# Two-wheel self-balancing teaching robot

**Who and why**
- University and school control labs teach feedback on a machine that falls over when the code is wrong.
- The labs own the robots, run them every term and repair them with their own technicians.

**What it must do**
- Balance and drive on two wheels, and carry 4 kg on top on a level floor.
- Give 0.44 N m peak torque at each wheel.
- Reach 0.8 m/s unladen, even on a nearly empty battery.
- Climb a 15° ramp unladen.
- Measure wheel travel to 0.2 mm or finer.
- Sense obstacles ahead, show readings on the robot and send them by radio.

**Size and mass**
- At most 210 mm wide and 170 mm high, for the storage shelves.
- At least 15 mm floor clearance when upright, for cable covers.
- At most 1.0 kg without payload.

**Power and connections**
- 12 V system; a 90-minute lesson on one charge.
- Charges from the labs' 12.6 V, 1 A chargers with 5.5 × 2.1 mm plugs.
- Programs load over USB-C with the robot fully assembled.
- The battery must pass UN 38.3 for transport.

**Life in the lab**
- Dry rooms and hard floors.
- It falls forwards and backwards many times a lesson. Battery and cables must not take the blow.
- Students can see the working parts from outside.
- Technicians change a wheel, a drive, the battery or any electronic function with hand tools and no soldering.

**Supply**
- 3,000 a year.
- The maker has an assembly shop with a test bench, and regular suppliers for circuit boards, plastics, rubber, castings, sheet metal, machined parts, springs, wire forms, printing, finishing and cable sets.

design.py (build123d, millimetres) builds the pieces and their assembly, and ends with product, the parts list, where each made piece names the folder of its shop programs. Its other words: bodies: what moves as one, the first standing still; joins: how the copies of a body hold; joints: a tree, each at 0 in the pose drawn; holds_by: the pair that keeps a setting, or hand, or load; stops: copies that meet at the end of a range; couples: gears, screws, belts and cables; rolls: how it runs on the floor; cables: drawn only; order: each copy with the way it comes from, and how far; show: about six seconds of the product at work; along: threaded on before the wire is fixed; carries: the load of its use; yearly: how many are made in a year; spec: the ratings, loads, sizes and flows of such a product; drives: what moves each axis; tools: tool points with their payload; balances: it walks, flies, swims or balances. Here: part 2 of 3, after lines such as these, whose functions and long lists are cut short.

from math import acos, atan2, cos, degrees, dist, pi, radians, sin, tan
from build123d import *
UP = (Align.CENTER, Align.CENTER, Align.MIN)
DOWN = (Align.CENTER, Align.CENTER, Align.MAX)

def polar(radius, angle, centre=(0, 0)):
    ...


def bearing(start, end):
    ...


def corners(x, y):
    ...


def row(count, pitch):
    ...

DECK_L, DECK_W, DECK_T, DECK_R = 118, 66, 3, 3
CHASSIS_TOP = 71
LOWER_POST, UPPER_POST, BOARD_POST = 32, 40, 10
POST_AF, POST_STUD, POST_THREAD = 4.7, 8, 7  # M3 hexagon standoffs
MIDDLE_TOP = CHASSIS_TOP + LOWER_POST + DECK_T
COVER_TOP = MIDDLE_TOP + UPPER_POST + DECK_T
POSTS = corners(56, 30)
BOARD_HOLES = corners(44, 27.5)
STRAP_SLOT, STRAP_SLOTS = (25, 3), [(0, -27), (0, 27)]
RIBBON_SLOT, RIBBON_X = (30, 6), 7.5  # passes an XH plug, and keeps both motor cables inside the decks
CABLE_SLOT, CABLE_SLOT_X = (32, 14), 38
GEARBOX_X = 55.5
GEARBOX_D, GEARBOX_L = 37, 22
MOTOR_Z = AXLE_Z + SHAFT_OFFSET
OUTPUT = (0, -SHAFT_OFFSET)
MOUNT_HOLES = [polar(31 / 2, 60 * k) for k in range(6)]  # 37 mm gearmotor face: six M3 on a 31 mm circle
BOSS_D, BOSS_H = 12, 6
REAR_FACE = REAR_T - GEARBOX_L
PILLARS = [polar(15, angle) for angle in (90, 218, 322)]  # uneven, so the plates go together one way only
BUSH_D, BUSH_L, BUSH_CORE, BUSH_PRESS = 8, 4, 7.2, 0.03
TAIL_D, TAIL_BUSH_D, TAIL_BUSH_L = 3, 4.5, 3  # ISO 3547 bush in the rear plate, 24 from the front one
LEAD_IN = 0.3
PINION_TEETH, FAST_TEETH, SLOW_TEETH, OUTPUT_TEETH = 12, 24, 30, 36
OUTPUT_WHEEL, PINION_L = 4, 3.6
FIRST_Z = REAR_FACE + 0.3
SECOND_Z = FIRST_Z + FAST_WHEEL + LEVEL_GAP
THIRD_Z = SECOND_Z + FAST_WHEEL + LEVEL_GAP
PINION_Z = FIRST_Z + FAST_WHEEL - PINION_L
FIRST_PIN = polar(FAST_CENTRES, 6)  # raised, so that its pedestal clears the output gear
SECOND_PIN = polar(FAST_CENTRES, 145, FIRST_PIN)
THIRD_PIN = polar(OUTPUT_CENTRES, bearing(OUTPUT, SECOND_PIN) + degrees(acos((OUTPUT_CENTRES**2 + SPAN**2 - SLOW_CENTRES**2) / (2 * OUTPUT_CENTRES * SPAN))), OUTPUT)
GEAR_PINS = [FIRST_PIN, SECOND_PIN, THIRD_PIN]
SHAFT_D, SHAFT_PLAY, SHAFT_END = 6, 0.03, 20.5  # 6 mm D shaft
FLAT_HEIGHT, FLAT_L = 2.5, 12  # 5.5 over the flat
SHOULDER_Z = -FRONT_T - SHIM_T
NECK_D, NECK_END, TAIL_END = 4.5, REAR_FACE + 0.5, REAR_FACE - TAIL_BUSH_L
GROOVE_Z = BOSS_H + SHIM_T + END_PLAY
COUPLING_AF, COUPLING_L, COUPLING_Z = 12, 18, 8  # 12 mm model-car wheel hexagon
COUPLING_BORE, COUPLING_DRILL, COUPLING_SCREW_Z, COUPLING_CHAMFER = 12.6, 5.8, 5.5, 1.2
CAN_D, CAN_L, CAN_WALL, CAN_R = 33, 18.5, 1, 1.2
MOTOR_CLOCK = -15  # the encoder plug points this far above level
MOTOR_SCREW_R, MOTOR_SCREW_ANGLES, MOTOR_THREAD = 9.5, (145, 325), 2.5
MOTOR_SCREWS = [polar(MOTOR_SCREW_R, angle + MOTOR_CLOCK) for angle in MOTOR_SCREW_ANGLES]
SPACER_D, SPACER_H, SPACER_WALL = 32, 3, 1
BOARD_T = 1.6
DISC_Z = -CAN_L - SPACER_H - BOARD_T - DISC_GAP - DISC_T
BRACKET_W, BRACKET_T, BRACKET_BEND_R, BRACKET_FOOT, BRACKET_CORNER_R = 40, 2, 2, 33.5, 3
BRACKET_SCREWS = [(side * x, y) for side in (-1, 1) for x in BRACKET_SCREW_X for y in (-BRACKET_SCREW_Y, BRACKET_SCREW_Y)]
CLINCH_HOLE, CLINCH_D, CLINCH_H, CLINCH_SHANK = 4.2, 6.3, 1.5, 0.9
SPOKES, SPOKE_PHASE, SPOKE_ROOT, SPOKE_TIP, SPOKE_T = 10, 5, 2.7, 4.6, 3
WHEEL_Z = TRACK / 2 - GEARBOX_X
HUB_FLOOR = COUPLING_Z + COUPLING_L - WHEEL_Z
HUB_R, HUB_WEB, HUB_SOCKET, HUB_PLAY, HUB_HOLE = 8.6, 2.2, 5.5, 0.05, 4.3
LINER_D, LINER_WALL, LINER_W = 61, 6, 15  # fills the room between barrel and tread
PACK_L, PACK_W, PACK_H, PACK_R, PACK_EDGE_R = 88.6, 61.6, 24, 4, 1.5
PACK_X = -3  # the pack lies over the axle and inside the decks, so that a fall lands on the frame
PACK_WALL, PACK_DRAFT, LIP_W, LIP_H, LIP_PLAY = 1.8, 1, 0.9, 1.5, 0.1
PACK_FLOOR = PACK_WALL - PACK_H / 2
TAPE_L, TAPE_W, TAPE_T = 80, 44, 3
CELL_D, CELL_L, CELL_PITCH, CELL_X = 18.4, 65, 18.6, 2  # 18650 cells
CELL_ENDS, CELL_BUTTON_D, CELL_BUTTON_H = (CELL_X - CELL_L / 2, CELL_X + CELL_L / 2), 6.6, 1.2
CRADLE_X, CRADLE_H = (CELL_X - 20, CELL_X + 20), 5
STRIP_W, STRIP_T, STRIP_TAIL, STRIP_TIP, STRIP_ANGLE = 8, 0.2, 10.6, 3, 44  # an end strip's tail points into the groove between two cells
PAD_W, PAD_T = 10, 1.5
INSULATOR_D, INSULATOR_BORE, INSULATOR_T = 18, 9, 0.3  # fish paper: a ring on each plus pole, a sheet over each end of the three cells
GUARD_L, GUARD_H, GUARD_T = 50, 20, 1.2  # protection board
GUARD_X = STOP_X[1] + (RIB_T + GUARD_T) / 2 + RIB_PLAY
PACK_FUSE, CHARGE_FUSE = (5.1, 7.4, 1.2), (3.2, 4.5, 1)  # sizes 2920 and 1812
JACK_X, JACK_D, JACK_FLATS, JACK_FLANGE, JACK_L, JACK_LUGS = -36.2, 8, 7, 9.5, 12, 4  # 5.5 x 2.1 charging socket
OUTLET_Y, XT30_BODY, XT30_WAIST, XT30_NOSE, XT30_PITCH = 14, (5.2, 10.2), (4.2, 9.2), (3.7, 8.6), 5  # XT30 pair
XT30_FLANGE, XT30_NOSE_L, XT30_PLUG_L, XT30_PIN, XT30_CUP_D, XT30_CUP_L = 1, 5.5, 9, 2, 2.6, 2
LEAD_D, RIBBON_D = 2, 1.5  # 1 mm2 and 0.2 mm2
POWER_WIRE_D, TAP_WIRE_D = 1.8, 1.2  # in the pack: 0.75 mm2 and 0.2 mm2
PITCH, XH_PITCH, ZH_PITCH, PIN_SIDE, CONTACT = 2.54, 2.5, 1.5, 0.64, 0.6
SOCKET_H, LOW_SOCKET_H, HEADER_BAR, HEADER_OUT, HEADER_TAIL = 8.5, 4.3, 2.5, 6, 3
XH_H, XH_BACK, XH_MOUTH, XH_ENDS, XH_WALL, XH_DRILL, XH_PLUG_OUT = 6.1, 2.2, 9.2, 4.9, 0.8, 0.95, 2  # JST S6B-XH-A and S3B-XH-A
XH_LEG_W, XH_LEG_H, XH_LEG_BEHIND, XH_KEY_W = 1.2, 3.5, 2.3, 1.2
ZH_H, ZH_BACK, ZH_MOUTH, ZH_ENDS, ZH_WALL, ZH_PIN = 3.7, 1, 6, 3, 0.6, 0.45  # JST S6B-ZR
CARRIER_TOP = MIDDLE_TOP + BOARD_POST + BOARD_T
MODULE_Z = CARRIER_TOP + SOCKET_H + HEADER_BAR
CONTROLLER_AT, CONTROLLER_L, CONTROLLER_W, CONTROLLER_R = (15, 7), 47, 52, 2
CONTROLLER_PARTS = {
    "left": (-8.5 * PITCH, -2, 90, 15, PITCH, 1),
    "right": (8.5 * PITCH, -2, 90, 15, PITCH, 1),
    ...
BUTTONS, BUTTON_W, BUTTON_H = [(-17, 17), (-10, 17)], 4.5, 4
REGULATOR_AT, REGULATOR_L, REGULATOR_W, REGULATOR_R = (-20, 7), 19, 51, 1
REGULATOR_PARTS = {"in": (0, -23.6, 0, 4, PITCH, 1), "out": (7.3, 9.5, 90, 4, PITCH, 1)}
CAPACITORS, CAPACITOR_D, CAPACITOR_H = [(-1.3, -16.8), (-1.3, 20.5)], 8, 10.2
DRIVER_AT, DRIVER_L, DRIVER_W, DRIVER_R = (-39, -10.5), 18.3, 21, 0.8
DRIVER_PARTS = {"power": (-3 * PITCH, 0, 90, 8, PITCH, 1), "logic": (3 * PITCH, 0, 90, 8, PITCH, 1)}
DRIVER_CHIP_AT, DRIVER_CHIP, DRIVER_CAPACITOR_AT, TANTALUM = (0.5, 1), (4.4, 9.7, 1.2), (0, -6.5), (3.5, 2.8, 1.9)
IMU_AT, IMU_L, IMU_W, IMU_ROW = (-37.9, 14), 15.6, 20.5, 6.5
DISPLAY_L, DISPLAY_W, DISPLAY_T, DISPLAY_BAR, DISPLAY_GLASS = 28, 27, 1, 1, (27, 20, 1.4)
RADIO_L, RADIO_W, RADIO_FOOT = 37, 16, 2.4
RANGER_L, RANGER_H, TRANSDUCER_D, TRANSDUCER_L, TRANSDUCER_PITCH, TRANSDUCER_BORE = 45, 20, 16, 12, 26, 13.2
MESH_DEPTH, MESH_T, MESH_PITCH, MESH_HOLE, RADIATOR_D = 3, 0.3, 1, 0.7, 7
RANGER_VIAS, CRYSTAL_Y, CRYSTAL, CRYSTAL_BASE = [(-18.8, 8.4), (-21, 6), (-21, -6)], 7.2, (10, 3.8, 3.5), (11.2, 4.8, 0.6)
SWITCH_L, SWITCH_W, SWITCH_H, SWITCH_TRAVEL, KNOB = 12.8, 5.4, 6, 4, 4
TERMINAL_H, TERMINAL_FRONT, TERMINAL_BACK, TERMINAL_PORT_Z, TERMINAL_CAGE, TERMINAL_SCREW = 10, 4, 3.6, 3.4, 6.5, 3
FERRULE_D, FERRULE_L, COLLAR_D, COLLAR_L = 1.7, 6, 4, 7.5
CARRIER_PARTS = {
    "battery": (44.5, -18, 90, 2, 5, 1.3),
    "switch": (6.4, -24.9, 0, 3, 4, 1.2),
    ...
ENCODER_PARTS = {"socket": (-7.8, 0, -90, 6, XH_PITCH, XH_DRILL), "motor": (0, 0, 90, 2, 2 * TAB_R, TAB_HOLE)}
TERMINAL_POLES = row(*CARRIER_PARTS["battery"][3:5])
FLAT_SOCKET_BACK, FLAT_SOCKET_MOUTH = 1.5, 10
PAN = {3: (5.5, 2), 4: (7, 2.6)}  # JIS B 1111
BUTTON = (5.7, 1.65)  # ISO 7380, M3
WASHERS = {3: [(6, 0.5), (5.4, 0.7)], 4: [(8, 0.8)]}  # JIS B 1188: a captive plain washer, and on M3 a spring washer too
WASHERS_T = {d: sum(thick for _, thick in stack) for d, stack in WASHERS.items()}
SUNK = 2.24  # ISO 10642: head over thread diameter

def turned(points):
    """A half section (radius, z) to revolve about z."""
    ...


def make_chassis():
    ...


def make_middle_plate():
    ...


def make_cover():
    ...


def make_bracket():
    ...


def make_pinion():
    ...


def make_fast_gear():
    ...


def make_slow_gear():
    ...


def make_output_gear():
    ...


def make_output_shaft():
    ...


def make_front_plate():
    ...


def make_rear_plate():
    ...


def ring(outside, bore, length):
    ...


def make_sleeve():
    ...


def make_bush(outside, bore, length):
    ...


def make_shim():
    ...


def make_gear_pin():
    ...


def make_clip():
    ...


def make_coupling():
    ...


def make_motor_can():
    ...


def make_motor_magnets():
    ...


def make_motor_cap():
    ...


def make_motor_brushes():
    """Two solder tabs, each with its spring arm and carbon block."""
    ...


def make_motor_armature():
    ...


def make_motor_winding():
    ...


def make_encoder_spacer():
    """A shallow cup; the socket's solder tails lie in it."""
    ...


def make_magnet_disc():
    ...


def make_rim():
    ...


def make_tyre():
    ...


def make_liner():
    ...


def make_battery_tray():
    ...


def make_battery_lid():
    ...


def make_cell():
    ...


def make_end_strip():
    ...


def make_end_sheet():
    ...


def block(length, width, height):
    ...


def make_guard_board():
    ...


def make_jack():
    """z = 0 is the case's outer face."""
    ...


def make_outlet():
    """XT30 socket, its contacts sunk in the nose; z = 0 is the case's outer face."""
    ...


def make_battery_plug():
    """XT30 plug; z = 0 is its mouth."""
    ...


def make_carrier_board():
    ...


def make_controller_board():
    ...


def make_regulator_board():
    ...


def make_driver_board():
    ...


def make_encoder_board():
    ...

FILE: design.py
# ======== Connectors and other bought board parts: z = 0 is the board's top

def make_socket(count, height=SOCKET_H):
    with BuildPart() as socket:
        Box(count * PITCH, 2.5, height, align=UP)
        with Locations(*row(count, PITCH)):
            Box(0.6, 0.4, HEADER_TAIL, align=DOWN)
            with Locations((0, 0, height)):
                Box(CONTACT, CONTACT, min(HEADER_OUT + 0.5, height - 0.4), align=DOWN, mode=Mode.SUBTRACT)
    return socket.part


def make_flat_socket():
    with BuildPart() as socket:
        with Locations((0, -FLAT_SOCKET_BACK)):
            Box(6 * PITCH, FLAT_SOCKET_MOUTH - FLAT_SOCKET_BACK, PITCH, align=(Align.CENTER, Align.MAX, Align.MIN))
        with Locations(*[(x, 0, PITCH / 2) for x, _ in row(6, PITCH)]):
            Box(0.6, 0.4, HEADER_TAIL + PITCH / 2, align=DOWN)
            Box(0.6, FLAT_SOCKET_BACK, 0.4, align=(Align.CENTER, Align.MAX, Align.MAX))
            with Locations((0, -FLAT_SOCKET_MOUTH)):
                Box(CONTACT, 2 * HEADER_OUT + 1, CONTACT, mode=Mode.SUBTRACT)
    return socket.part


def make_header_bar(count, height=HEADER_BAR):
    with BuildPart() as bar:
        with BuildSketch():
            Rectangle(count * PITCH, 2.5)
            with Locations(*row(count, PITCH)):
                Rectangle(CONTACT, CONTACT, mode=Mode.SUBTRACT)
        extrude(amount=height)
    return bar.part


def make_header_pins(count, bar=HEADER_BAR, tail=HEADER_TAIL):
    with BuildPart() as pins:
        with Locations(*[(x, 0, -tail) for x, _ in row(count, PITCH)]):
            Box(PIN_SIDE, PIN_SIDE, tail + bar + HEADER_OUT, align=UP)
    return pins.part


def make_jumper():
    return make_header_bar(2, HEADER_OUT + 0.5)


def shrouded_header(count, pitch, ends, height, back, mouth, wall, side):
    """Side entry: the shroud lies from back to mouth in front of the solder tails."""
    width = (count - 1) * pitch + ends
    with BuildPart() as socket:
        with Locations((0, -back)):
            Box(width, mouth - back, height, align=(Align.CENTER, Align.MAX, Align.MIN))
        with Locations((0, -back - 1.5, height / 2)):
            Box(width - 2 * wall, mouth, height - 2 * wall, align=(Align.CENTER, Align.MAX, Align.CENTER), mode=Mode.SUBTRACT)
        with Locations(*[(x, side / 2, (height + side) / 2) for x, _ in row(count, pitch)]):
            Box(side, mouth - 1.5, side, align=(Align.CENTER, Align.MAX, Align.MAX))
            Box(side, side, (height + side) / 2 + HEADER_TAIL - 0.2, align=(Align.CENTER, Align.MAX, Align.MAX))
    return socket.part


def make_xh_socket(count):
    span = (count - 1) * XH_PITCH
    with BuildPart() as socket:
        add(shrouded_header(count, XH_PITCH, XH_ENDS, XH_H, XH_BACK, XH_MOUTH, XH_WALL, PIN_SIDE))
        with Locations(*[(x, XH_LEG_BEHIND) for x, _ in row(2, span + XH_ENDS - XH_LEG_W)]):
            Box(XH_LEG_W, XH_LEG_BEHIND + XH_BACK, XH_LEG_H, align=(Align.CENTER, Align.MAX, Align.MIN))
        with Locations((0, -XH_MOUTH, XH_H)):  # two keyways, and the shorter tongue between them
            Box(span, 3, 2 * XH_WALL, mode=Mode.SUBTRACT)
            with GridLocations(span, 0, 2, 1):
                Box(XH_KEY_W, XH_MOUTH, 2 * XH_WALL, mode=Mode.SUBTRACT)
    return socket.part


def make_sensor_socket():
    return shrouded_header(CARRIER_PARTS["sensor"][3], ZH_PITCH, ZH_ENDS, ZH_H, ZH_BACK, ZH_MOUTH, ZH_WALL, ZH_PIN)


def make_plug():
    """JST XH housing, in its socket's frame."""
    span, tip, rear = 5 * XH_PITCH, -XH_BACK - 1.5, -XH_MOUTH - XH_PLUG_OUT
    with BuildPart() as plug:
        with Locations((0, tip, XH_H / 2)):
            Box(span + XH_ENDS - 2 * XH_WALL, tip - rear, XH_H - 2 * XH_WALL, align=(Align.CENTER, Align.MAX, Align.CENTER))
        chamfer(plug.edges().group_by(Axis.Y)[-1], LEAD_IN)
        with Locations((0, rear, XH_H / 2 + 0.3)):
            Box(span + XH_ENDS - 0.4, 0.9, XH_H - 1, align=(Align.CENTER, Align.MIN, Align.CENTER))
        with Locations(*[(x, rear, XH_H - XH_WALL) for x, _ in row(2, span)]):  # keys
            Box(XH_KEY_W - 0.2, XH_PLUG_OUT + 4, 0.6, align=(Align.CENTER, Align.MIN, Align.MIN))
        with Locations(*[(x, rear, XH_H / 2) for x, _ in row(6, XH_PITCH)]):
            Box(1.9, 4, 2.6, mode=Mode.SUBTRACT)
            Box(CONTACT, -2 * rear, CONTACT, mode=Mode.SUBTRACT)
    return plug.part


def make_terminal_housing():
    count, pitch = CARRIER_PARTS["battery"][3:5]
    with BuildPart() as housing:
        with BuildSketch(Plane.YZ):
            Polygon((-TERMINAL_FRONT, 0), (TERMINAL_BACK, 0), (TERMINAL_BACK, 6.5), (2.6, TERMINAL_H), (-2.8, TERMINAL_H), (-TERMINAL_FRONT, 6.5), align=None)
        extrude(amount=count * pitch / 2, both=True)
        with Locations(*row(count, pitch)):
            Box(3.8, 5, TERMINAL_CAGE, align=UP, mode=Mode.SUBTRACT)
            Hole(1.9)
            with Locations((0, -TERMINAL_FRONT, TERMINAL_PORT_Z)):
                Box(3, 4, 3, mode=Mode.SUBTRACT)
            with Locations((0, TERMINAL_BACK, TERMINAL_H - 1.8)):  # test slot
                Box(1, 2 * TERMINAL_BACK - 1, 2, mode=Mode.SUBTRACT)
    return housing.part


def make_terminal_clamps():
    count, pitch = CARRIER_PARTS["battery"][3:5]
    with BuildPart() as clamps:
        with Locations(*row(count, pitch)):
            Box(3.8, 5, TERMINAL_CAGE, align=UP)
            Cylinder(0.5, HEADER_TAIL, align=DOWN)
            with Locations((0, 0, TERMINAL_PORT_Z)):
                Cylinder(2.5 / 2, TERMINAL_CAGE, align=UP, mode=Mode.SUBTRACT)
            with Locations((0, 0, TERMINAL_PORT_Z - FERRULE_D / 2)):
                Box(2.6, 5, 2.4, align=UP, mode=Mode.SUBTRACT)
    return clamps.part


def make_terminal_screw():
    with BuildPart() as part:
        Cylinder(2.5 / 2, TERMINAL_SCREW, align=DOWN)
        Cylinder(1.8, 1.6, align=UP)
        with Locations((0, 0, 1.6)):
            Box(4, 0.6, 1.4, mode=Mode.SUBTRACT)
    return part.part


def make_ferrule():
    with BuildPart() as ferrule:
        revolve(turned([(0, -FERRULE_L), (FERRULE_D / 2, -FERRULE_L), (FERRULE_D / 2, 0), (COLLAR_D / 2 - 0.4, 0.3), (COLLAR_D / 2, 1.5), (COLLAR_D / 2, COLLAR_L),
                        (LEAD_D / 2 + 0.2, COLLAR_L), (LEAD_D / 2 + 0.2, 2), (0, 2)]), Axis.Z)
    return ferrule.part


def make_switch_frame():
    count, pitch = CARRIER_PARTS["switch"][3:5]
    with BuildPart() as frame:
        Box(SWITCH_L, SWITCH_W, SWITCH_H, align=UP)
        with Locations((0, -SWITCH_W / 2, SWITCH_H / 2)):
            Box(KNOB + SWITCH_TRAVEL, SWITCH_W, KNOB + 0.1, mode=Mode.SUBTRACT)
        with Locations(*row(count, pitch)):
            Box(0.9, 0.4, HEADER_TAIL, align=DOWN)
    return frame.part


def make_switch_knob():
    with BuildPart() as knob:
        with Locations((-SWITCH_TRAVEL / 2, -0.05, SWITCH_H / 2)):
            Box(KNOB, SWITCH_W / 2 + KNOB, KNOB, align=(Align.CENTER, Align.MAX, Align.CENTER))
    return knob.part


def make_button_body():
    with BuildPart() as body:
        Box(BUTTON_W, BUTTON_W, BUTTON_H, align=UP)
        with Locations((0, 0, BUTTON_H)):
            Hole(1.6, 1)
    return body.part


def make_button_key():
    with BuildPart() as key:
        with Locations((0, 0, BUTTON_H - 1)):
            Cylinder(1.6, 3, align=UP)
        fillet(key.edges().group_by(Axis.Z)[-1], 0.6)
    return key.part


def make_capacitor():
    with BuildPart() as capacitor:
        Cylinder(CAPACITOR_D / 2, CAPACITOR_H, align=UP)
        fillet(capacitor.edges().group_by(Axis.Z)[-1], 0.6)
        with Locations((0, 0, 2)):  # the crimp that holds its seal
            Torus(CAPACITOR_D / 2 + 0.2, 0.5, mode=Mode.SUBTRACT)
        with Locations((0, 0, CAPACITOR_H)), PolarLocations(0, 2, 45, 180):  # scored vent
            Box(CAPACITOR_D - 2, 0.3, 0.3, mode=Mode.SUBTRACT)
        Box(CAPACITOR_D + 0.3, CAPACITOR_D + 0.3, 0.8, align=UP)
    return capacitor.part


def make_driver_chip():
    """HTSSOP-28; its thermal pad lies on the board."""
    with BuildPart() as chip:
        Box(*DRIVER_CHIP, align=UP)
        chamfer(chip.edges().group_by(Axis.Z)[-1], 0.15)
        with GridLocations(0, 0.65, 1, 14):
            Box(DRIVER_CHIP[0] + 2, 0.25, 0.3, align=UP)
    return chip.part


# ======== Bought modules: z = 0 is the board's underside, and each hangs on its header

def module_board(length, width, thickness, rows, holes=(), hole=0):
    with BuildPart() as board:
        with BuildSketch():
            RectangleRounded(length, width, 0.8)
            for place, count in rows:
                with Locations(place), Locations(*row(count, PITCH)):
                    Rectangle(PIN_SIDE, PIN_SIDE, mode=Mode.SUBTRACT)
            if holes:
                with Locations(*holes):
                    Circle(hole / 2, mode=Mode.SUBTRACT)
        extrude(amount=thickness)
    return board.part


def module_chips(thickness, rows, chips, bar=HEADER_BAR):
    """The black parts: header bars below, chips (x, y, length, width, height) above."""
    with BuildPart() as parts:
        for place, count in rows:
            with Locations(place * Rot(180, 0, 0)):
                add(make_header_bar(count, bar))
        for x, y, *size in chips:
            with Locations((x, y, thickness)):
                Box(*size, align=UP)
    return parts.part


def module_pins(thickness, rows, bar=HEADER_BAR):
    with BuildPart() as pins:
        for place, count in rows:
            with Locations(place * Rot(180, 0, 0)):
                add(make_header_pins(count, bar, thickness + 1.2))
    return pins.part


IMU_HEADERS = [(Pos(IMU_ROW, 0) * Rot(0, 0, 90), 8)]
IMU_CHIPS = [(-0.5, 0, 4, 4, 1), (-0.5, 7, 3, 1.6, 1.1), *[(3.4, y, 1.6, 0.8, 0.6) for y in (-7, -5, -3, 3, 5)]]
IMU_HOLES = [(-5.2, -7.6), (-5.2, 7.6)]
DISPLAY_ROW = DISPLAY_W / 2 - 2
DISPLAY_HEADERS = [(Pos(0, DISPLAY_ROW), 6)]
DISPLAY_CHIPS = [(0, -1.5, *DISPLAY_GLASS)]
RADIO_ROW = RADIO_FOOT - RADIO_L / 2
RADIO_HEADERS = [(Pos(0, RADIO_ROW), 6)]
RADIO_SHIELD = (13, 24, 1.6)
RADIO_SLEEVE_L, RADIO_SLEEVE_T = 29, 0.2


def make_radio_chips():
    with BuildPart() as parts:
        add(module_chips(BOARD_T, RADIO_HEADERS, []))
        with Locations((0, 1)):
            Box(*RADIO_SHIELD, align=DOWN)
    return parts.part


def make_radio_sleeve():
    with BuildPart() as sleeve:
        with BuildSketch(Plane.XZ.offset(-RADIO_SLEEVE_L / 2)):
            with Locations((0, (BOARD_T - RADIO_SHIELD[2]) / 2)):
                RectangleRounded(RADIO_W + 2 * RADIO_SLEEVE_T, BOARD_T + RADIO_SHIELD[2] + 2 * RADIO_SLEEVE_T, 0.4)
                Rectangle(RADIO_W, BOARD_T + RADIO_SHIELD[2], mode=Mode.SUBTRACT)
        extrude(amount=RADIO_SLEEVE_L)
    return sleeve.part


def make_ranger_board():
    with BuildPart() as board:
        add(module_board(RANGER_L, RANGER_H, BOARD_T, [], corners(RANGER_L / 2 - 1.8, RANGER_H / 2 - 1.8), 1.8))
        with Locations(*RANGER_VIAS):
            Hole(0.4)
    return board.part


def make_ranger_cans():
    """The metal parts: two transducer cans with their radiator cones, the crystal and the four pins."""
    with BuildPart() as cans:
        with Locations((0, 0, BOARD_T)):
            with GridLocations(TRANSDUCER_PITCH, 0, 2, 1):
                Cylinder(TRANSDUCER_D / 2, TRANSDUCER_L, align=UP)
        fillet(cans.edges().group_by(Axis.Z)[-1], 0.6)
        with Locations((0, 0, BOARD_T + TRANSDUCER_L)), GridLocations(TRANSDUCER_PITCH, 0, 2, 1):
            Hole(TRANSDUCER_BORE / 2, TRANSDUCER_L - 2)
            with Locations((0, 0, -MESH_DEPTH - 1)):
                Cylinder(0.8, TRANSDUCER_L - MESH_DEPTH - 2, align=DOWN)
                Cone(0.8, RADIATOR_D / 2, 2, align=DOWN)
        for *size, height in (CRYSTAL, CRYSTAL_BASE):
            with BuildSketch(Plane.XY.offset(BOARD_T)):
                with Locations((0, CRYSTAL_Y)):
                    SlotOverall(*size)
            extrude(amount=height)
        with Locations(*[(x, 3 - RANGER_H / 2) for x, _ in row(4, PITCH)]):
            Box(PIN_SIDE, 3 + LOW_SOCKET_H - 0.6, PIN_SIDE, align=(Align.CENTER, Align.MAX, Align.MAX))
    return cans.part


def make_ranger_grilles():
    """The black parts: each transducer's liner and mesh, and the chips on the back."""
    inside = TRANSDUCER_BORE / 2 - MESH_T
    with BuildPart() as grille:
        with BuildSketch(Plane.XY.offset(-MESH_DEPTH)):
            Circle(TRANSDUCER_BORE / 2)
            with Locations(*[place for place in GridLocations(MESH_PITCH, MESH_PITCH, 12, 12).local_locations if place.position.length < inside - MESH_HOLE]):
                Rectangle(MESH_HOLE, MESH_HOLE, mode=Mode.SUBTRACT)
        extrude(amount=-MESH_T)
        with Locations((0, 0, 2 - TRANSDUCER_L)):
            add(ring(TRANSDUCER_BORE, 2 * inside, TRANSDUCER_L - 2 - MESH_T))
    with BuildPart() as parts:
        with Locations(*[(x, 0, BOARD_T + TRANSDUCER_L) for x, _ in row(2, TRANSDUCER_PITCH)]):
            add(grille.part)
        with Locations((0, 4.5)):
            with GridLocations(14, 0, 3, 1):
                Box(8.7, 4, 1.5, align=DOWN)
    return parts.part


# ======== Fasteners

def make_standoff(length, stud=0):
    with BuildPart() as standoff:
        Cylinder(0.59 * POST_AF, length, align=UP)
        chamfer(standoff.edges().filter_by(GeomType.CIRCLE), 0.35)
        with BuildSketch():
            RegularPolygon(POST_AF / 2, 6, major_radius=False)
        extrude(amount=length, mode=Mode.INTERSECT)
        with Locations((0, 0, length)):
            Hole(3 / 2, POST_THREAD)
        if stud:
            Cylinder(3 / 2, stud, align=DOWN)
            chamfer(standoff.edges().group_by(Axis.Z)[0], LEAD_IN)
        else:
            Hole(3 / 2, POST_THREAD)
    return standoff.part


def screw(d, length, head, top, key=0):
    """head: its half section, from the shank to the axis. key: a hexagon socket of that size, else a cross recess."""
    with BuildPart() as part:
        with BuildSketch(Plane.XZ):
            with BuildLine():
                Polyline(head[-1], (0, top), (0, -length), (0.38 * d, -length), (d / 2, 0.12 * d - length), *head[:-2 if top else None])
                if top:
                    ThreePointArc(*head[-3:])
            make_face()
        revolve(axis=Axis.Z)
        with BuildSketch(Plane.XY.offset(top)):
            if key:
                RegularPolygon(key / 2, 6, major_radius=False)
            else:
                Rectangle(d, 0.25 * d)
                Rectangle(0.25 * d, d)
        extrude(amount=-0.38 * d, mode=Mode.SUBTRACT)
    return part.part


def make_pan_screw(d, length):
    across, high = PAN[d]
    return screw(d, length, [(d / 2, 0), (across / 2, 0), (across / 2, 0.42 * high), (0.44 * across, 0.77 * high), (0.29 * across, high)], high)


def make_washer_screw(d, length):
    (plain, plain_t), (top, _) = WASHERS[d][0], WASHERS[d][-1]
    with BuildPart() as part:
        with Locations((0, 0, WASHERS_T[d])):
            add(make_pan_screw(d, length))
        Cylinder(plain / 2, plain_t, align=UP)
        Cylinder(top / 2, WASHERS_T[d], align=UP)
    return part.part


def make_button_screw(length):
    across, high = BUTTON
    return screw(3, length, [(3 / 2, 0), (across / 2, 0), (across / 2, 0.25), (0.37 * across, 0.72 * high), (0.21 * across, high)], high, 2)


def make_sunk_screw(d, length):
    return screw(d, length, [(d / 2, (1 - SUNK) * d / 2), (SUNK * d / 2, 0)], 0, 0.65 * d)


def make_clinch_nut():
    with BuildPart() as nut:
        Cylinder(CLINCH_D / 2, CLINCH_H, align=UP)
        Cylinder(CLINCH_HOLE / 2, CLINCH_SHANK, align=DOWN)
        Hole(3 / 2)
    return nut.part


# ======== Places

def meshed(turn, centre, teeth, other_centre, other_teeth):
    """The angle of the gear that meshes with one standing at turn."""
    line = bearing(centre, other_centre)
    return line + 180 + 180 / other_teeth - (turn - line) * teeth / other_teeth


def on_board(board, part, under=False):
    x, y, angle = part[:3]
    return board * Pos(x, y, 0 if under else BOARD_T) * Rot(0, 0, angle) * Rot(180 if under else 0, 0, 0)


THIRD_TURN = meshed(0, OUTPUT, OUTPUT_TEETH, THIRD_PIN, PINION_TEETH)
SECOND_TURN = meshed(THIRD_TURN, THIRD_PIN, SLOW_TEETH, SECOND_PIN, PINION_TEETH)
FIRST_TURN = meshed(SECOND_TURN, SECOND_PIN, FAST_TEETH, FIRST_PIN, PINION_TEETH)
PINION_TURN = meshed(FIRST_TURN, FIRST_PIN, FAST_TEETH, (0, 0), PINION_TEETH)

FLIP = Rot(180, 0, 0)
DRIVES = [Rot(0, 0, turn) * Plane((GEARBOX_X, 0, MOTOR_Z), x_dir=(0, 1, 0), z_dir=(1, 0, 0)).location for turn in (180, 0)]  # left, right
MOTORS = [drive * Pos(0, 0, -GEARBOX_L) * Rot(0, 0, MOTOR_CLOCK) for drive in DRIVES]
ENCODERS = [motor * Pos(0, 0, -CAN_L - SPACER_H) * FLIP for motor in MOTORS]
AXLES = [drive * Pos(*OUTPUT) for drive in DRIVES]
SHAFTS = [axle * Rot(0, 0, SPOKE_PHASE) for axle in AXLES]
WHEELS = [shaft * Pos(0, 0, WHEEL_Z) for shaft in SHAFTS]
PACK = Pos(PACK_X, 0, CHASSIS_TOP + TAPE_T + PACK_H / 2)
CELLS = [PACK * Pos(CELL_ENDS[k % 2], (k - 1) * CELL_PITCH) * Rot(0, -90 if k % 2 else 90, 0) for k in range(3)]
ENDS = [PACK * Plane((x, 0, 0), x_dir=(0, 0, 1), z_dir=(side, 0, 0)).location for x, side in zip(CELL_ENDS, (-1, 1))]  # the cells' end faces: x up, z outward
END_STRIPS = [end * Pos(0, -CELL_PITCH) * Rot(0, 0, 90 - STRIP_ANGLE) for end in ENDS]
GUARD = PACK * Plane.YZ.offset(GUARD_X + GUARD_T / 2).location
JACK = PACK * Pos(JACK_X, PACK_W / 2) * Rot(-90, 0, 0)
OUTLET = PACK * Pos(PACK_L / 2, OUTLET_Y) * Rot(0, 90, 0)
CARRIER = Pos(0, 0, CARRIER_TOP - BOARD_T)
CONTROLLER, REGULATOR, DRIVER, IMU = (Pos(*at, MODULE_Z) for at in (CONTROLLER_AT, REGULATOR_AT, DRIVER_AT, IMU_AT))
SEAT = {name: on_board(CARRIER, part) for name, part in CARRIER_PARTS.items()}
DISPLAY = on_board(CONTROLLER, CONTROLLER_PARTS["display"]) * Pos(0, -DISPLAY_ROW, SOCKET_H + DISPLAY_BAR)
RADIO = SEAT["radio"] * Pos(0, -FLAT_SOCKET_MOUTH - HEADER_BAR, PITCH / 2 - RADIO_ROW) * Rot(90, 0, 0)
RANGER = SEAT["ranger"] * Pos(0, -PIN_SIDE / 2, LOW_SOCKET_H + RANGER_H / 2) * Rot(90, 0, 0)
MOTOR_SOCKETS = [*[on_board(encoder, ENCODER_PARTS["socket"]) for encoder in ENCODERS], SEAT["front motor"], SEAT["rear motor"]]
FERRULES = [SEAT["battery"] * Pos(x, -TERMINAL_FRONT, TERMINAL_PORT_Z) * Rot(90, 0, 0) for x, _ in TERMINAL_POLES]
HEADERS = {
    3: [SEAT["enable"], on_board(CONTROLLER, CONTROLLER_PARTS["boot"])],
    4: [*[on_board(REGULATOR, part, under=True) for part in REGULATOR_PARTS.values()], on_board(CONTROLLER, CONTROLLER_PARTS["debug"])],
    8: [on_board(DRIVER, part, under=True) for part in DRIVER_PARTS.values()],
    15: [on_board(CONTROLLER, CONTROLLER_PARTS[side], under=True) for side in ("left", "right")],
}


def copies(piece, places):
    return [place * piece for place in places]


def in_each(frames, *places):
    return [frame * place for frame in frames for place in places]


def at_height(points, z, turn=Location()):
    return [Pos(x, y, z) * turn for x, y in points]


if __name__ == "__main__":
    assembly = Compound(children=[
        Pos(0, 0, CHASSIS_TOP - DECK_T) * make_chassis(),  # Chassis-1
        Pos(0, 0, MIDDLE_TOP - DECK_T) * make_middle_plate(),  # Middle plate-1
        Pos(0, 0, COVER_TOP - DECK_T) * make_cover(),  # Cover-1
        *copies(make_standoff(LOWER_POST), at_height(POSTS, CHASSIS_TOP)),  # Lower standoff
        *copies(make_standoff(UPPER_POST, POST_STUD), at_height(POSTS, MIDDLE_TOP)),  # Upper standoff
        *copies(make_standoff(BOARD_POST), at_height(BOARD_HOLES, MIDDLE_TOP)),  # Board standoff
        *copies(make_washer_screw(3, 8), at_height(POSTS, CHASSIS_TOP - DECK_T, FLIP)),  # Chassis screw
        *copies(make_button_screw(8), at_height(POSTS, COVER_TOP)),  # Cover screw
        *copies(make_pan_screw(3, 6), at_height(BOARD_HOLES, MIDDLE_TOP - DECK_T, FLIP) + at_height(BOARD_HOLES, CARRIER_TOP)),  # Board screw
        *copies(make_bracket(), DRIVES),  # Motor bracket
        *copies(make_clinch_nut(), at_height(BRACKET_SCREWS, CHASSIS_TOP - DECK_T - BRACKET_T, FLIP)),  # Clinch nut
        *copies(make_sunk_screw(3, 8), at_height(BRACKET_SCREWS, CHASSIS_TOP)),  # Bracket screw
        *copies(make_pan_screw(3, 6), in_each(DRIVES, *at_height(MOUNT_HOLES, BRACKET_T))),  # Mounting screw
        *copies(make_front_plate(), DRIVES),  # Gearbox front plate
        *copies(make_rear_plate(), DRIVES),  # Gearbox rear plate
        *copies(make_sleeve(), in_each(DRIVES, Pos(0, 0, REAR_FACE))),  # Gearbox sleeve
        *copies(make_sunk_screw(2, 10), in_each(DRIVES, *at_height(PILLARS, 0))),  # Gearbox screw
        *copies(make_gear_pin(), in_each(DRIVES, *at_height(GEAR_PINS, -GEARBOX_L))),  # Gear pin
        *copies(make_pinion(), in_each(DRIVES, Pos(0, 0, PINION_Z) * Rot(0, 0, PINION_TURN))),  # Pinion
        *copies(make_fast_gear(), in_each(DRIVES, Pos(*FIRST_PIN, FIRST_Z) * Rot(0, 0, FIRST_TURN), Pos(*SECOND_PIN, SECOND_Z) * Rot(0, 0, SECOND_TURN))),  # Fast gear
        *copies(make_slow_gear(), in_each(DRIVES, Pos(*THIRD_PIN, THIRD_Z) * Rot(0, 0, THIRD_TURN))),  # Slow gear
        *copies(make_output_gear(), in_each(AXLES, Pos(0, 0, SHOULDER_Z - OUTPUT_WHEEL))),  # Output gear
        *copies(make_output_shaft(), SHAFTS),  # Output shaft
        *copies(make_bush(BUSH_D, SHAFT_D, BUSH_L), in_each(AXLES, Pos(0, 0, BOSS_H - BUSH_L))),  # Output bush
        *copies(make_bush(TAIL_BUSH_D, TAIL_D, TAIL_BUSH_L), in_each(AXLES, Pos(0, 0, TAIL_END))),  # Tail bush
        *copies(make_shim(), in_each(AXLES, Pos(0, 0, SHOULDER_Z), Pos(0, 0, BOSS_H))),  # Shim
        *copies(make_clip(), in_each(AXLES, Pos(0, 0, GROOVE_Z))),  # E-clip
        *copies(make_motor_can(), MOTORS),  # Motor can
        *copies(make_motor_magnets(), MOTORS),  # Motor magnets
        *copies(make_motor_cap(), MOTORS),  # Motor end cap
        *copies(make_motor_brushes(), MOTORS),  # Motor brushes
        *copies(make_motor_armature(), MOTORS),  # Motor armature
        *copies(make_motor_winding(), MOTORS),  # Motor winding
        *copies(make_sunk_screw(2.5, 6), in_each(DRIVES, *at_height(MOTOR_SCREWS, REAR_FACE))),  # Motor screw
        *copies(make_encoder_spacer(), in_each(ENCODERS, Pos(0, 0, -SPACER_H))),  # Encoder spacer
        *copies(make_encoder_board(), ENCODERS),  # Encoder board
        *copies(make_magnet_disc(), in_each(MOTORS, Pos(0, 0, DISC_Z))),  # Magnet disc
        *copies(make_coupling(), in_each(SHAFTS, Pos(0, 0, COUPLING_Z))),  # Coupling

        *copies(make_pan_screw(3, 5), in_each(SHAFTS, Pos(0, FLAT_HEIGHT + 5, COUPLING_Z + COUPLING_SCREW_Z) * Rot(-90, 0, 0))),  # Coupling screw
        *copies(make_rim(), WHEELS),  # Rim
        *copies(make_tyre(), WHEELS),  # Tyre
        *copies(make_liner(), in_each(WHEELS, Pos(0, 0, -LINER_W / 2))),  # Tyre liner
        *copies(make_washer_screw(4, 8), in_each(WHEELS, Pos(0, 0, HUB_FLOOR + HUB_WEB))),  # Wheel screw
        Pos(PACK_X, 0, CHASSIS_TOP) * block(TAPE_L, TAPE_W, TAPE_T),  # Battery tape-1
        PACK * make_battery_tray(),  # Battery tray-1
        PACK * make_battery_lid(),  # Battery lid-1
        *copies(make_cell(), CELLS),  # Cell
        *copies(ring(INSULATOR_D, INSULATOR_BORE, INSULATOR_T), in_each(CELLS, Pos(0, 0, CELL_L - CELL_BUTTON_H))),  # Insulating ring
        *copies(block(STRIP_W, CELL_PITCH + STRIP_W, STRIP_T), in_each(ENDS, Pos(0, CELL_PITCH / 2))),  # Link strip
        *copies(make_end_strip(), END_STRIPS),  # End strip
        *copies(make_end_sheet(), in_each(ENDS, Pos(0, 0, STRIP_T))),  # Insulating sheet
        *copies(block(PAD_W, 2.6 * CELL_PITCH, PAD_T), [PACK * Pos(x, 0, -PACK_FLOOR - PAD_T) for x in CRADLE_X]),  # Foam pad
        PACK * Pos(GUARD_X, 0, PACK_FLOOR) * make_guard_board(),  # Protection board-1
        GUARD * Pos(3, 0) * block(*PACK_FUSE),  # Pack fuse-1
        GUARD * Pos(3, 7) * block(*CHARGE_FUSE),  # Charging fuse-1
        JACK * make_jack(),  # Charging socket-1
        OUTLET * make_outlet(),  # Battery outlet-1
        OUTLET * Pos(0, 0, XT30_FLANGE) * make_battery_plug(),  # Battery plug-1
        CARRIER * make_carrier_board(),  # Carrier board-1
        *copies(make_socket(4), [SEAT["regulator in"], SEAT["regulator out"]]),  # Socket 4-way
        *copies(make_socket(8), [SEAT["driver power"], SEAT["driver logic"], SEAT["imu"]]),  # Socket 8-way
        *copies(make_socket(15), [SEAT["controller left"], SEAT["controller right"]]),  # Socket 15-way
        SEAT["ranger"] * make_socket(4, LOW_SOCKET_H),  # Ranger socket-1
        SEAT["radio"] * make_flat_socket(),  # Radio socket-1
        on_board(CONTROLLER, CONTROLLER_PARTS["display"]) * make_socket(6),  # Display socket-1
        *copies(make_xh_socket(6), MOTOR_SOCKETS),  # Motor socket
        *copies(make_plug(), MOTOR_SOCKETS),  # Motor plug
        SEAT["serial"] * make_xh_socket(3),  # Serial socket-1
        SEAT["sensor"] * make_sensor_socket(),  # Sensor socket-1
        SEAT["battery"] * make_terminal_housing(),  # Terminal housing-1
        SEAT["battery"] * make_terminal_clamps(),  # Terminal clamps-1
        *copies(make_terminal_screw(), in_each([SEAT["battery"]], *at_height(TERMINAL_POLES, TERMINAL_PORT_Z + FERRULE_D / 2 + TERMINAL_SCREW))),  # Terminal screw
        *copies(make_ferrule(), FERRULES),  # Ferrule
        SEAT["switch"] * make_switch_frame(),  # Main switch-1
        SEAT["switch"] * make_switch_knob(),  # Main switch knob-1
        *copies(make_header_bar(3), HEADERS[3]),  # Header 3-way bar
        *copies(make_header_pins(3), HEADERS[3]),  # Header 3-way pins
        *copies(make_header_bar(4), HEADERS[4]),  # Header 4-way bar
        *copies(make_header_pins(4), HEADERS[4]),  # Header 4-way pins
        *copies(make_header_bar(8), HEADERS[8]),  # Header 8-way bar
        *copies(make_header_pins(8), HEADERS[8]),  # Header 8-way pins
        *copies(make_header_bar(15), HEADERS[15]),  # Header 15-way bar
        *copies(make_header_pins(15), HEADERS[15]),  # Header 15-way pins
        CONTROLLER * make_controller_board(),  # Controller board-1
        HEADERS[3][1] * Pos(-PITCH / 2, 0, HEADER_BAR) * make_jumper(),  # Boot jumper-1
        *copies(make_button_body(), in_each([CONTROLLER], *at_height(BUTTONS, BOARD_T))),  # Tact switch
        *copies(make_button_key(), in_each([CONTROLLER], *at_height(BUTTONS, BOARD_T))),  # Tact switch key
        REGULATOR * make_regulator_board(),  # Regulator board-1
        *copies(make_capacitor(), in_each([REGULATOR], *at_height(CAPACITORS, BOARD_T))),  # Regulator capacitor
        DRIVER * make_driver_board(),  # Driver board-1
        DRIVER * Pos(*DRIVER_CHIP_AT, BOARD_T) * make_driver_chip(),  # Driver chips-1
        DRIVER * Pos(*DRIVER_CAPACITOR_AT, BOARD_T) * block(*TANTALUM),  # Driver capacitor-1
        IMU * module_board(IMU_L, IMU_W, BOARD_T, IMU_HEADERS, IMU_HOLES, 3),  # Inertial board-1
        IMU * module_chips(BOARD_T, IMU_HEADERS, IMU_CHIPS),  # Inertial chips-1
        IMU * module_pins(BOARD_T, IMU_HEADERS),  # Inertial pins-1
        IMU * Pos(-5.2, 2, BOARD_T) * block(*TANTALUM),  # Inertial capacitor-1
        DISPLAY * module_board(DISPLAY_L, DISPLAY_W, DISPLAY_T, DISPLAY_HEADERS),  # Display board-1
        DISPLAY * module_chips(DISPLAY_T, DISPLAY_HEADERS, DISPLAY_CHIPS, DISPLAY_BAR),  # Display glass-1
        DISPLAY * module_pins(DISPLAY_T, DISPLAY_HEADERS, DISPLAY_BAR),  # Display pins-1
        RADIO * module_board(RADIO_W, RADIO_L, BOARD_T, RADIO_HEADERS),  # Radio board-1
        RADIO * make_radio_chips(),  # Radio chips-1
        RADIO * module_pins(BOARD_T, RADIO_HEADERS),  # Radio pins-1
        RADIO * make_radio_sleeve(),  # Radio sleeve-1
        RANGER * make_ranger_board(),  # Ranger board-1
        RANGER * make_ranger_cans(),  # Ranger cans-1
        RANGER * make_ranger_grilles(),  # Ranger grilles-1
    ])

MOTOR = "brushed DC motor 33 mm, 12 V, 11000 rpm, 0.36 A, 3.2 A at stall, knurled shaft and rear shaft"
IMU_MODULE = "inertial module GY-521, MPU6050, 5 V"
DISPLAY_MODULE = "OLED display module 0.96 inch, 128 x 64, 3.3 V"
RADIO_MODULE = "Bluetooth serial module BT04-A, 5 V"
RANGER_MODULE = "ultrasonic sensor module HC-SR04, 5 V"
TERMINAL = "screw terminal block KF301, 2 poles, 5 mm pitch, 300 V, 16 A"
SWITCH = "slide switch SPDT, right angle, 4 mm travel, 30 V 6 A"
TACT = "tact switch 4.5 x 4.5 x 6, surface mount"
SIDES = ("left", "right")


def made(folder, material, finish, **more):
    return {"folder": folder, "material": material, "finish": finish, **more}


def bought(name, material, finish, grams, **more):
    return {"bought": name, "material": material, "finish": finish, "grams": grams, **more}


def thread(d, pitch, start, end, at=(0, 0), male=False):
    return {"male": male, "d": d, "pitch": pitch, "from": [*at, start], "to": [*at, end]}


def names(piece, *numbers):
    return [f"{piece}-{n}" for n in numbers]


def of_drive(piece, n, each=1):
    """The copies of a piece in drive n: 1 is the left, 2 the right."""
    return names(piece, *range((n - 1) * each + 1, n * each + 1))


def point(frame, x=0, y=0, z=0):
    return [round(v, 3) for v in (frame * Pos(x, y, z)).position]


def way(frame, x=0, y=0, z=0):
    return [round(v, 6) for v in (frame * Pos(x, y, z)).position - frame.position]


def put(things, direction=None, travel=20, **more):
    step = {"put": [things] if isinstance(things, str) else things, **more}
    return {**step, "from": list(direction), "travel": travel} if direction else step


ABOVE, BELOW, LEFT, RIGHT = (0, 0, 1), (0, 0, -1), (-1, 0, 0), (1, 0, 0)
MOTOR_PARTS = ("Motor can", "Motor magnets", "Motor end cap", "Motor brushes", "Motor armature", "Motor winding")
MODULES = {
    "Inertial": ("board", "chips", "pins", "capacitor"),
    "Display": ("board", "glass", "pins"),
    "Radio": ("board", "chips", "pins", "sleeve"),
    "Ranger": ("board", "cans", "grilles"),
}


def module(name):
    return [f"{name} {part}-1" for part in MODULES[name]]


def header(count, *numbers):
    return names(f"Header {count}-way bar", *numbers) + names(f"Header {count}-way pins", *numbers)


def drive_bodies(n, side):
    first, second = of_drive("Fast gear", n, 2)
    return {
        f"{side} wheel": [f"{piece}-{n}" for piece in ("Output shaft", "Output gear", "E-clip", "Coupling", "Coupling screw", "Rim", "Tyre", "Tyre liner", "Wheel screw")],
        f"{side} third gear": [f"Slow gear-{n}"],
        f"{side} second gear": [second],
        f"{side} first gear": [first],
        f"{side} rotor": [f"{piece}-{n}" for piece in ("Motor armature", "Motor winding", "Pinion", "Magnet disc")],
    }


def drive_joints(n, side):
    centres = {"wheel": OUTPUT, "third gear": THIRD_PIN, "second gear": SECOND_PIN, "first gear": FIRST_PIN, "rotor": (0, 0)}
    return [{"name": f"{side} {name}", "type": "hinge", "on": "body", "moves": f"{side} {name}", "at": point(DRIVES[n - 1], *at), "axis": [1, 0, 0]} for name, at in centres.items()]


def drive_couples(n, side):
    first, second = of_drive("Fast gear", n, 2)
    train = [("wheel", f"Output gear-{n}", OUTPUT_TEETH), ("third gear", f"Slow gear-{n}", SLOW_TEETH), ("second gear", second, FAST_TEETH), ("first gear", first, FAST_TEETH), ("rotor", f"Pinion-{n}", 0)]
    return [{"follows": f"{side} {fast}", "drive": f"{side} {slow}", "ratio": -teeth / PINION_TEETH, "between": [pinion, wheel]} for (slow, wheel, teeth), (fast, pinion, _) in zip(train, train[1:])]


def drive_joins(n):
    return [
        *[[pin, f"Gearbox rear plate-{n}", "press"] for pin in of_drive("Gear pin", n, 3)],
        [f"Output bush-{n}", f"Gearbox front plate-{n}", "press"],
        [f"Tail bush-{n}", f"Gearbox rear plate-{n}", "press"],
        *[[nut, f"Motor bracket-{n}", "press"] for nut in of_drive("Clinch nut", n, 4)],  # clinched: the sheet flows into the nut's groove
        [f"Output gear-{n}", f"Output shaft-{n}", "press"],
        [f"E-clip-{n}", f"Output shaft-{n}", "snap"],
        [f"Pinion-{n}", f"Motor armature-{n}", "press"],
        [f"Magnet disc-{n}", f"Motor armature-{n}", "press"],
        [f"Encoder board-{n}", f"Motor brushes-{n}", "solder"],
        [f"Motor socket-{n}", f"Encoder board-{n}", "solder"],
        [f"Tyre-{n}", f"Rim-{n}", "clamp"],  # the rubber beads grip by their own stretch, buttoned into the rim's grooves
    ]


def drive_order(n, side):
    out, back = way(DRIVES[n - 1], z=1), way(DRIVES[n - 1], z=-1)
    first, second = of_drive("Fast gear", n, 2)
    inner_shim, outer_shim = of_drive("Shim", n, 2)
    return [
        {"group": f"{side} motor", "steps": [put([f"{part}-{n}" for part in MOTOR_PARTS]), put(f"Pinion-{n}", out)]},
        {"group": f"{side} shaft", "steps": [put(f"Output shaft-{n}"), put(f"Output gear-{n}", back), put(inner_shim, out, 30)]},
        {"group": f"{side} front", "steps": [
            put(f"Gearbox front plate-{n}"), put(f"Output bush-{n}", out), put(f"@{side} shaft", back, 35),
            put(outer_shim, out), put(f"E-clip-{n}", way(DRIVES[n - 1], x=-1), 12)]},
        {"group": f"{side} encoder", "steps": [put(f"Encoder board-{n}"), put(f"Motor socket-{n}", back)]},
        {"group": f"{side} gearmotor", "steps": [
            put(f"Gearbox rear plate-{n}"), put(of_drive("Gear pin", n, 3), back, 25), put(f"Tail bush-{n}", out), put(f"@{side} motor", back), put(of_drive("Motor screw", n, 2), out),
            put(first, out), put(second, out), put(f"Slow gear-{n}", out), put(f"Gearbox sleeve-{n}", out), put(f"@{side} front", out, 25),
            put(of_drive("Gearbox screw", n, 3), out), put(f"Encoder spacer-{n}", back), put(f"@{side} encoder", back), put(f"Magnet disc-{n}", back)]},
        {"group": f"{side} drive", "steps": [
            put(f"Motor bracket-{n}"), put(of_drive("Clinch nut", n, 4), BELOW, 5), put(f"@{side} gearmotor", back, 30), put(of_drive("Mounting screw", n, 6), out),
            put(f"Coupling-{n}", out), put(f"Coupling screw-{n}", way(SHAFTS[n - 1], y=1), 10)]},
        {"group": f"{side} tyre", "steps": [put(f"Tyre-{n}"), put(f"Tyre liner-{n}", in_place="opened")]},  # the foam is folded in and springs open
        {"group": f"{side} wheel", "steps": [put(f"Rim-{n}"), put(f"@{side} tyre", out, 30)]},
    ]


def wire(d, finish, *points):
    return {"d": d, "finish": finish, "through": [["body", list(at), list(heading)] for at, heading in points]}


def motor_cable(n):
    """Six-wire flat cable, pin 1 to pin 1, from the encoder of drive n through the rear slots of two decks to the carrier."""
    side, encoder, carrier = 2 * n - 3, MOTOR_SOCKETS[n - 1], MOTOR_SOCKETS[n + 1]
    mouth, slot, behind = -XH_MOUTH - XH_PLUG_OUT + 1.5, STRAP_SLOTS[1][1], PACK_W / 2 + RIBBON_D / 2 + 0.2
    under, pack, over = CHASSIS_TOP - DECK_T - 4, point(PACK)[2], MIDDLE_TOP + 4
    wires = []
    for along, _ in row(6, XH_PITCH):
        start, end = point(encoder, along, mouth, XH_H / 2), point(carrier, along, mouth, XH_H / 2)
        spread = -side * along / XH_PITCH * (RIBBON_D + 0.05)
        x, front_x = side * RIBBON_X + spread, point(carrier)[0] + 3.5 + spread * 1.25
        path = [(start, way(encoder, y=-1))]
        if n == 2:
            path += [((x, start[1] - 7, min(start[2] + 9, under - 6)), ABOVE), ((x, start[1], under), (0, 1, 0)), ((x, slot - 8, under), (0, 1, 0))]
        else:
            path += [((x, start[1] + 6, min(start[2] + 8, under - 5)), (0, 0.1, 1))]
        path += [((x, slot + 1.2, CHASSIS_TOP - DECK_T / 2), (0, 0.5, 0.87)), ((x, behind, pack - 8.7), ABOVE), ((x, behind, pack + 10), ABOVE)]
        if n == 2:
            path += [((x, slot + 1.7, MIDDLE_TOP - DECK_T / 2), (0, -0.15, 1)), ((end[0], slot + 3.3, end[2] - 5.5), ABOVE)]
        else:
            path += [((x, slot + 1, MIDDLE_TOP - DECK_T / 2), (0, -0.5, 0.87)), ((x, slot - 9, over), (0, -1, 0)), ((x, 5, over), (0, -1, 0)),
                     ((front_x + 3, -35, over - 2), (-0.45, -0.9, 0)), ((front_x - 0.5, -41.5, over + 4), ABOVE)]
        wires.append(wire(RIBBON_D, "white plastic", *path, (end, way(carrier, y=1))))
    return wires


def battery_lead(k):
    """From the battery plug through the middle plate's slot to a ferrule: 0 is plus, 1 minus."""
    x, y, z = point(OUTLET, y=(0.5 - k) * XT30_PITCH, z=XT30_FLANGE + XT30_PLUG_L + XT30_CUP_L)
    across, ferrule, top = (k - 0.5) * (LEAD_D + 0.4), point(FERRULES[k], z=2), MIDDLE_TOP - DECK_T - 2.5
    back = (ferrule[0] + COLLAR_L - 2.5, -6 + across, CARRIER_TOP - BOARD_T - 3.2)  # from here under the carrier, half a turn leads to the ferrule
    mouth = (back[0], *ferrule[1:])
    apex = (back[0] + dist(back, mouth) / 2, (back[1] + mouth[1]) / 2, (back[2] + mouth[2]) / 2)
    return wire(LEAD_D, "black rubber", ((x, y, z), RIGHT), ((x + 7, y, (z + top) / 2), ABOVE), ((x, y, top), LEFT), ((x - 5, y, top), LEFT),
                ((CABLE_SLOT_X - 2 + across, 3, MIDDLE_TOP - 1.5), (-0.2, -0.8, 0.6)), ((CABLE_SLOT_X + 6, *back[1:]), RIGHT), (back, RIGHT),
                (apex, (0, mouth[1] - back[1], mouth[2] - back[2])), (mouth, LEFT), (ferrule, LEFT))


def pack_wires():
    """The pack's two poles, its balancing taps, its charging leads and the outlet's leads, all to the protection board"""
    board, tap = point(GUARD, z=-GUARD_T)[0], STRIP_W / 2 + TAP_WIRE_D / 2 + 0.2
    straight = lambda start, x=board: ((start, RIGHT), ((x, *start[1:]), RIGHT))
    runs = [(POWER_WIRE_D, colour, *straight(point(strip, STRIP_TAIL - 0.3, z=z))) for colour, strip, z in zip(("black", "red"), END_STRIPS, (0, STRIP_T))]
    runs += [(TAP_WIRE_D, colour, *straight(point(end, tap, CELL_PITCH / 2))) for colour, end in zip(("yellow", "blue"), ENDS)]
    for k, colour in enumerate(("red", "black")):
        groove = point(PACK, CELL_ENDS[0] + 3, CELL_PITCH / 2 - 1.5 * k, CELL_D / 2 - 1.5)
        runs.append((TAP_WIRE_D, colour, (point(JACK, 0, (k - 0.5) * JACK_LUGS, -JACK_L), (0, -1, 0)), *straight(groove)))
        cup = point(OUTLET, 0, (0.5 - k) * XT30_PITCH, -PACK_WALL - XT30_FLANGE - XT30_CUP_L)
        runs.append((POWER_WIRE_D, colour, *straight((board + GUARD_T, *cup[1:]), cup[0])))
    return [wire(d, f"{colour} plastic", *path) for d, colour, *path in runs]


BOTH = list(enumerate(SIDES, 1))
FOUR = (1, 2, 3, 4)
PAN_SCREW = bought("pan head screw M3 x 6, cross recess, JIS B 1111", "steel", "chrome", 0.6, threads=[thread(3, 0.5, 0, -6, male=True)])
CARRIER_SOCKETS = [*names("Socket 4-way", 1, 2), *names("Socket 8-way", 1, 2, 3), *names("Socket 15-way", 1, 2), "Ranger socket-1", "Radio socket-1",
                   *names("Motor socket", 3, 4), "Serial socket-1", "Sensor socket-1"]

product = {
    "name": "Two-wheel self-balancing robot",
    "yearly": 3000,
    "pieces": {
        "Chassis": made("chassis", "aluminium 5052-H32", "black anodised"),
        "Motor bracket": made("motor_bracket", "mild steel S235", "black paint"),
        "Middle plate": made("middle_plate", "acrylic", "black plastic"),
        "Cover": made("cover", "acrylic", "clear"),
        "Gearbox front plate": made("gearbox_front_plate", "zinc", "zinc"),
        "Gearbox rear plate": made("gearbox_rear_plate", "zinc", "zinc"),
        "Gearbox sleeve": made("gearbox_sleeve", "PVC", "clear"),
        "Pinion": made("pinion", "brass C360", "brass"),
        "Fast gear": made("fast_gear", "alloy steel 42CrMo4", "steel"),
        "Slow gear": made("slow_gear", "alloy steel 42CrMo4", "steel"),
        "Output gear": made("output_gear", "sintered steel", "steel"),
        "Output shaft": made("output_shaft", "steel C45", "steel"),
        "Encoder spacer": made("encoder_spacer", "PA6", "black plastic"),
        "Encoder board": made("encoder_board", "FR4", "#1f6b3f plastic"),
        "Coupling": made("coupling", "brass C360", "nickel"),
        "Rim": made("rim", "ABS", "#3dbde0 paint"),
        "Tyre": made("tyre", "rubber NR", "black rubber"),
        "Tyre liner": made("tyre_liner", "foam", "dark grey foam"),
        "Battery tray": made("battery_tray", "ABS V0", "black plastic"),
        "Battery lid": made("battery_lid", "ABS V0", "black plastic"),
        "Carrier board": made("carrier_board", "FR4", "#1f6b3f plastic"),
        "Controller board": made("controller_board", "FR4", "#1f6b3f plastic"),
        "Regulator board": made("regulator_board", "FR4", "#1f6b3f plastic"),
        "Driver board": made("driver_board", "FR4", "#2e8a5c plastic"),
        "Lower standoff": bought("hexagon standoff M3 x 32, female-female, 4.7 across flats, brass", "brass", "brass", 4.4,
                                 threads=[thread(3, 0.5, 0, POST_THREAD), thread(3, 0.5, LOWER_POST, LOWER_POST - POST_THREAD)]),
        "Upper standoff": bought("male-female hexagon standoff M3 x 40 + 8, 4.7 across flats, brass", "brass", "brass", 6.4,
                                 threads=[thread(3, 0.5, 0, -POST_STUD, male=True), thread(3, 0.5, UPPER_POST, UPPER_POST - POST_THREAD)]),
        "Board standoff": bought("hexagon standoff M3 x 10, female-female, 4.7 across flats, brass", "brass", "brass", 1.1, threads=[thread(3, 0.5, 0, BOARD_POST)]),
        "Chassis screw": bought("pan head screw M3 x 8 with captive spring and plain washer, JIS B 1188", "steel", "blackened steel", 0.8, threads=[thread(3, 0.5, 0, WASHERS_T[3] - 8, male=True)]),
        "Cover screw": {"bought": "ISO7380 M3x8", "finish": "blackened steel"},
        "Board screw": PAN_SCREW,
        # Screws and studs that clamp acrylic are tightened to 0.1 N m. Bracket, mounting, gearbox, motor and coupling screws, all metal to metal, take threadlocker.
        # The wheel screws go in dry, locked by their nylon patch, at 0.25 N m over its drag: 9 MPa on the rim under the washer.
        "Bracket screw": {"bought": "ISO10642 M3x8", "finish": "blackened steel"},
        "Clinch nut": {"bought": "CLINCH M3"},
        "Mounting screw": PAN_SCREW,
        "Gearbox screw": {"bought": "ISO10642 M2x10"},
        "Motor screw": {"bought": "ISO10642 M2.5x6"},
        "Coupling screw": bought("pan head screw M3 x 5, cross recess, JIS B 1111", "steel", "chrome", 0.55, threads=[thread(3, 0.5, 0, -5, male=True)]),
        "Wheel screw": bought("pan head screw M4 x 8 with captive plain washer, JIS B 1188, nylon patch to DIN 267-28", "steel", "chrome", 1.6, threads=[thread(4, 0.7, 0, WASHERS_T[4] - 8, male=True)]),
        "E-clip": {"bought": "DIN6799 5"},
        "Gear pin": bought("hardened dowel pin 2 x 20, steel, knurled at one end", "steel", "steel", 0.5),
        "Output bush": bought("sintered bronze bush 6 x 8 x 4", "sintered bronze SINT-A50, oil-soaked", "bronze", 0.6),
        "Tail bush": bought("wrapped composite bush 3 x 4.5 x 3, ISO 3547", "mild steel strip with sintered bronze and PTFE lining", "tin-plated steel", 0.2),
        "Shim": bought("shim ring 6 x 12 x 0.5, steel, DIN 988", "steel", "steel", 0.3),
        "Motor can": bought(MOTOR, "steel", "zinc steel", 21, threads=[thread(2.5, 0.45, 0, -MOTOR_THREAD, polar(MOTOR_SCREW_R, angle)) for angle in MOTOR_SCREW_ANGLES]),
        "Motor magnets": bought(MOTOR, "ferrite", "dark grey plastic", 11),
        "Motor end cap": bought(MOTOR, "PA6", "black plastic", 2.5),
        "Motor brushes": bought(MOTOR, "brass", "tin", 0.3),
        "Motor armature": bought(MOTOR, "steel", "steel", 12.5),
        "Motor winding": bought(MOTOR, "copper", "copper", 7),
        "Magnet disc": bought("encoder magnet disc 14 x 3.5, 13 pole pairs, nylon hub for a 2 mm shaft", "bonded ferrite", "#3a3a3a plastic", 1.9),
        "Battery tape": bought("self-adhesive hook-and-loop tape, 80 x 44", "PA6", "black plastic", 3),
        "Cell": bought("lithium-ion cell, 18.4 x 65, 3.6 V, 2.55 Ah, steel can in an insulating sleeve", "steel DC01", "#3d8fd1 plastic", 45),
        "Link strip": bought("nickel-plated cell strip 8 x 0.2, 27 long", "steel DC01", "nickel", 0.4),
        "End strip": bought("nickel-plated cell strip 8 x 0.2, 15 long, with a tapered solder tail", "steel DC01", "nickel", 0.2),
        "Insulating ring": bought("self-adhesive fish-paper ring 18 x 9 x 0.3", "card", "#4f7a5a plastic", 0.06),
        "Insulating sheet": bought("self-adhesive fish-paper sheet 55 x 18 x 0.3, three lobes", "card", "#4f7a5a plastic", 0.25),
        "Foam pad": bought("self-adhesive foam tape 10 x 1.5", "foam", "black foam", 0.1),
        "Protection board": bought("lithium protection board 3S, 12.6 V, 6 A, 13 A peak, with balancer and NTC thermistor", "FR4", "#1f6b3f plastic", 4),
        "Pack fuse": bought("resettable PTC fuse 2920, 16 V, 6 A hold, 12 A trip", "epoxy", "dark grey plastic", 0.1),
        "Charging fuse": bought("resettable PTC fuse 1812, 16 V, 1.25 A hold, 2.5 A trip", "epoxy", "dark grey plastic", 0.04),
        "Charging socket": bought("DC barrel socket 5.5 x 2.1, flanged, neck with two flats, 24 V 2.5 A", "PBT", "black plastic", 2),
        "Battery outlet": bought("connector XT30, female, keyed, 15 A", "PA6", "#e8b820 plastic", 0.8),
        "Battery plug": bought("plug XT30, male, keyed, 15 A", "PA6", "#e8b820 plastic", 0.8),
        "Socket 4-way": bought("socket strip 1x4, 2.54 mm pitch, 8.5 mm high", "PBT", "black plastic", 0.2),
        "Socket 8-way": bought("socket strip 1x8, 2.54 mm pitch, 8.5 mm high", "PBT", "black plastic", 0.4),
        "Socket 15-way": bought("socket strip 1x15, 2.54 mm pitch, 8.5 mm high", "PBT", "black plastic", 0.7),
        "Display socket": bought("socket strip 1x6, 2.54 mm pitch, 8.5 mm high", "PBT", "black plastic", 0.3),
        "Ranger socket": bought("socket strip 1x4, 2.54 mm pitch, 4.3 mm high", "PBT", "black plastic", 0.1),
        "Radio socket": bought("socket strip 1x6, 2.54 mm pitch, angled", "PBT", "black plastic", 0.3),
        "Motor socket": bought("connector JST XH, 6 pins, side entry, 3 A", "PA6", "white plastic", 0.7),
        "Motor plug": bought("plug JST XH, 6 pins, 3 A", "PA6", "white plastic", 0.6),
        "Serial socket": bought("connector JST XH, 3 pins, side entry, 3 A", "PA6", "white plastic", 0.4),
        "Sensor socket": bought("connector JST ZH, 6 pins, side entry, 1 A", "PA6", "#e6dcc0 plastic", 0.2),
        "Terminal housing": bought(TERMINAL, "PA6", "#2563c4 plastic", 0.5),
        "Terminal clamps": bought(TERMINAL, "brass", "tin", 0.8, threads=[thread(2.5, 0.45, TERMINAL_CAGE, TERMINAL_CAGE - 1.5, pole) for pole in TERMINAL_POLES]),
        "Terminal screw": bought(TERMINAL, "steel", "zinc steel", 0.2, threads=[thread(2.5, 0.45, 0, -TERMINAL_SCREW, male=True)]),
        "Ferrule": bought("insulated wire-end ferrule 1 mm2, red", "copper", "#c8202a plastic", 0.15),
        "Main switch": bought(SWITCH, "steel", "nickel", 1),
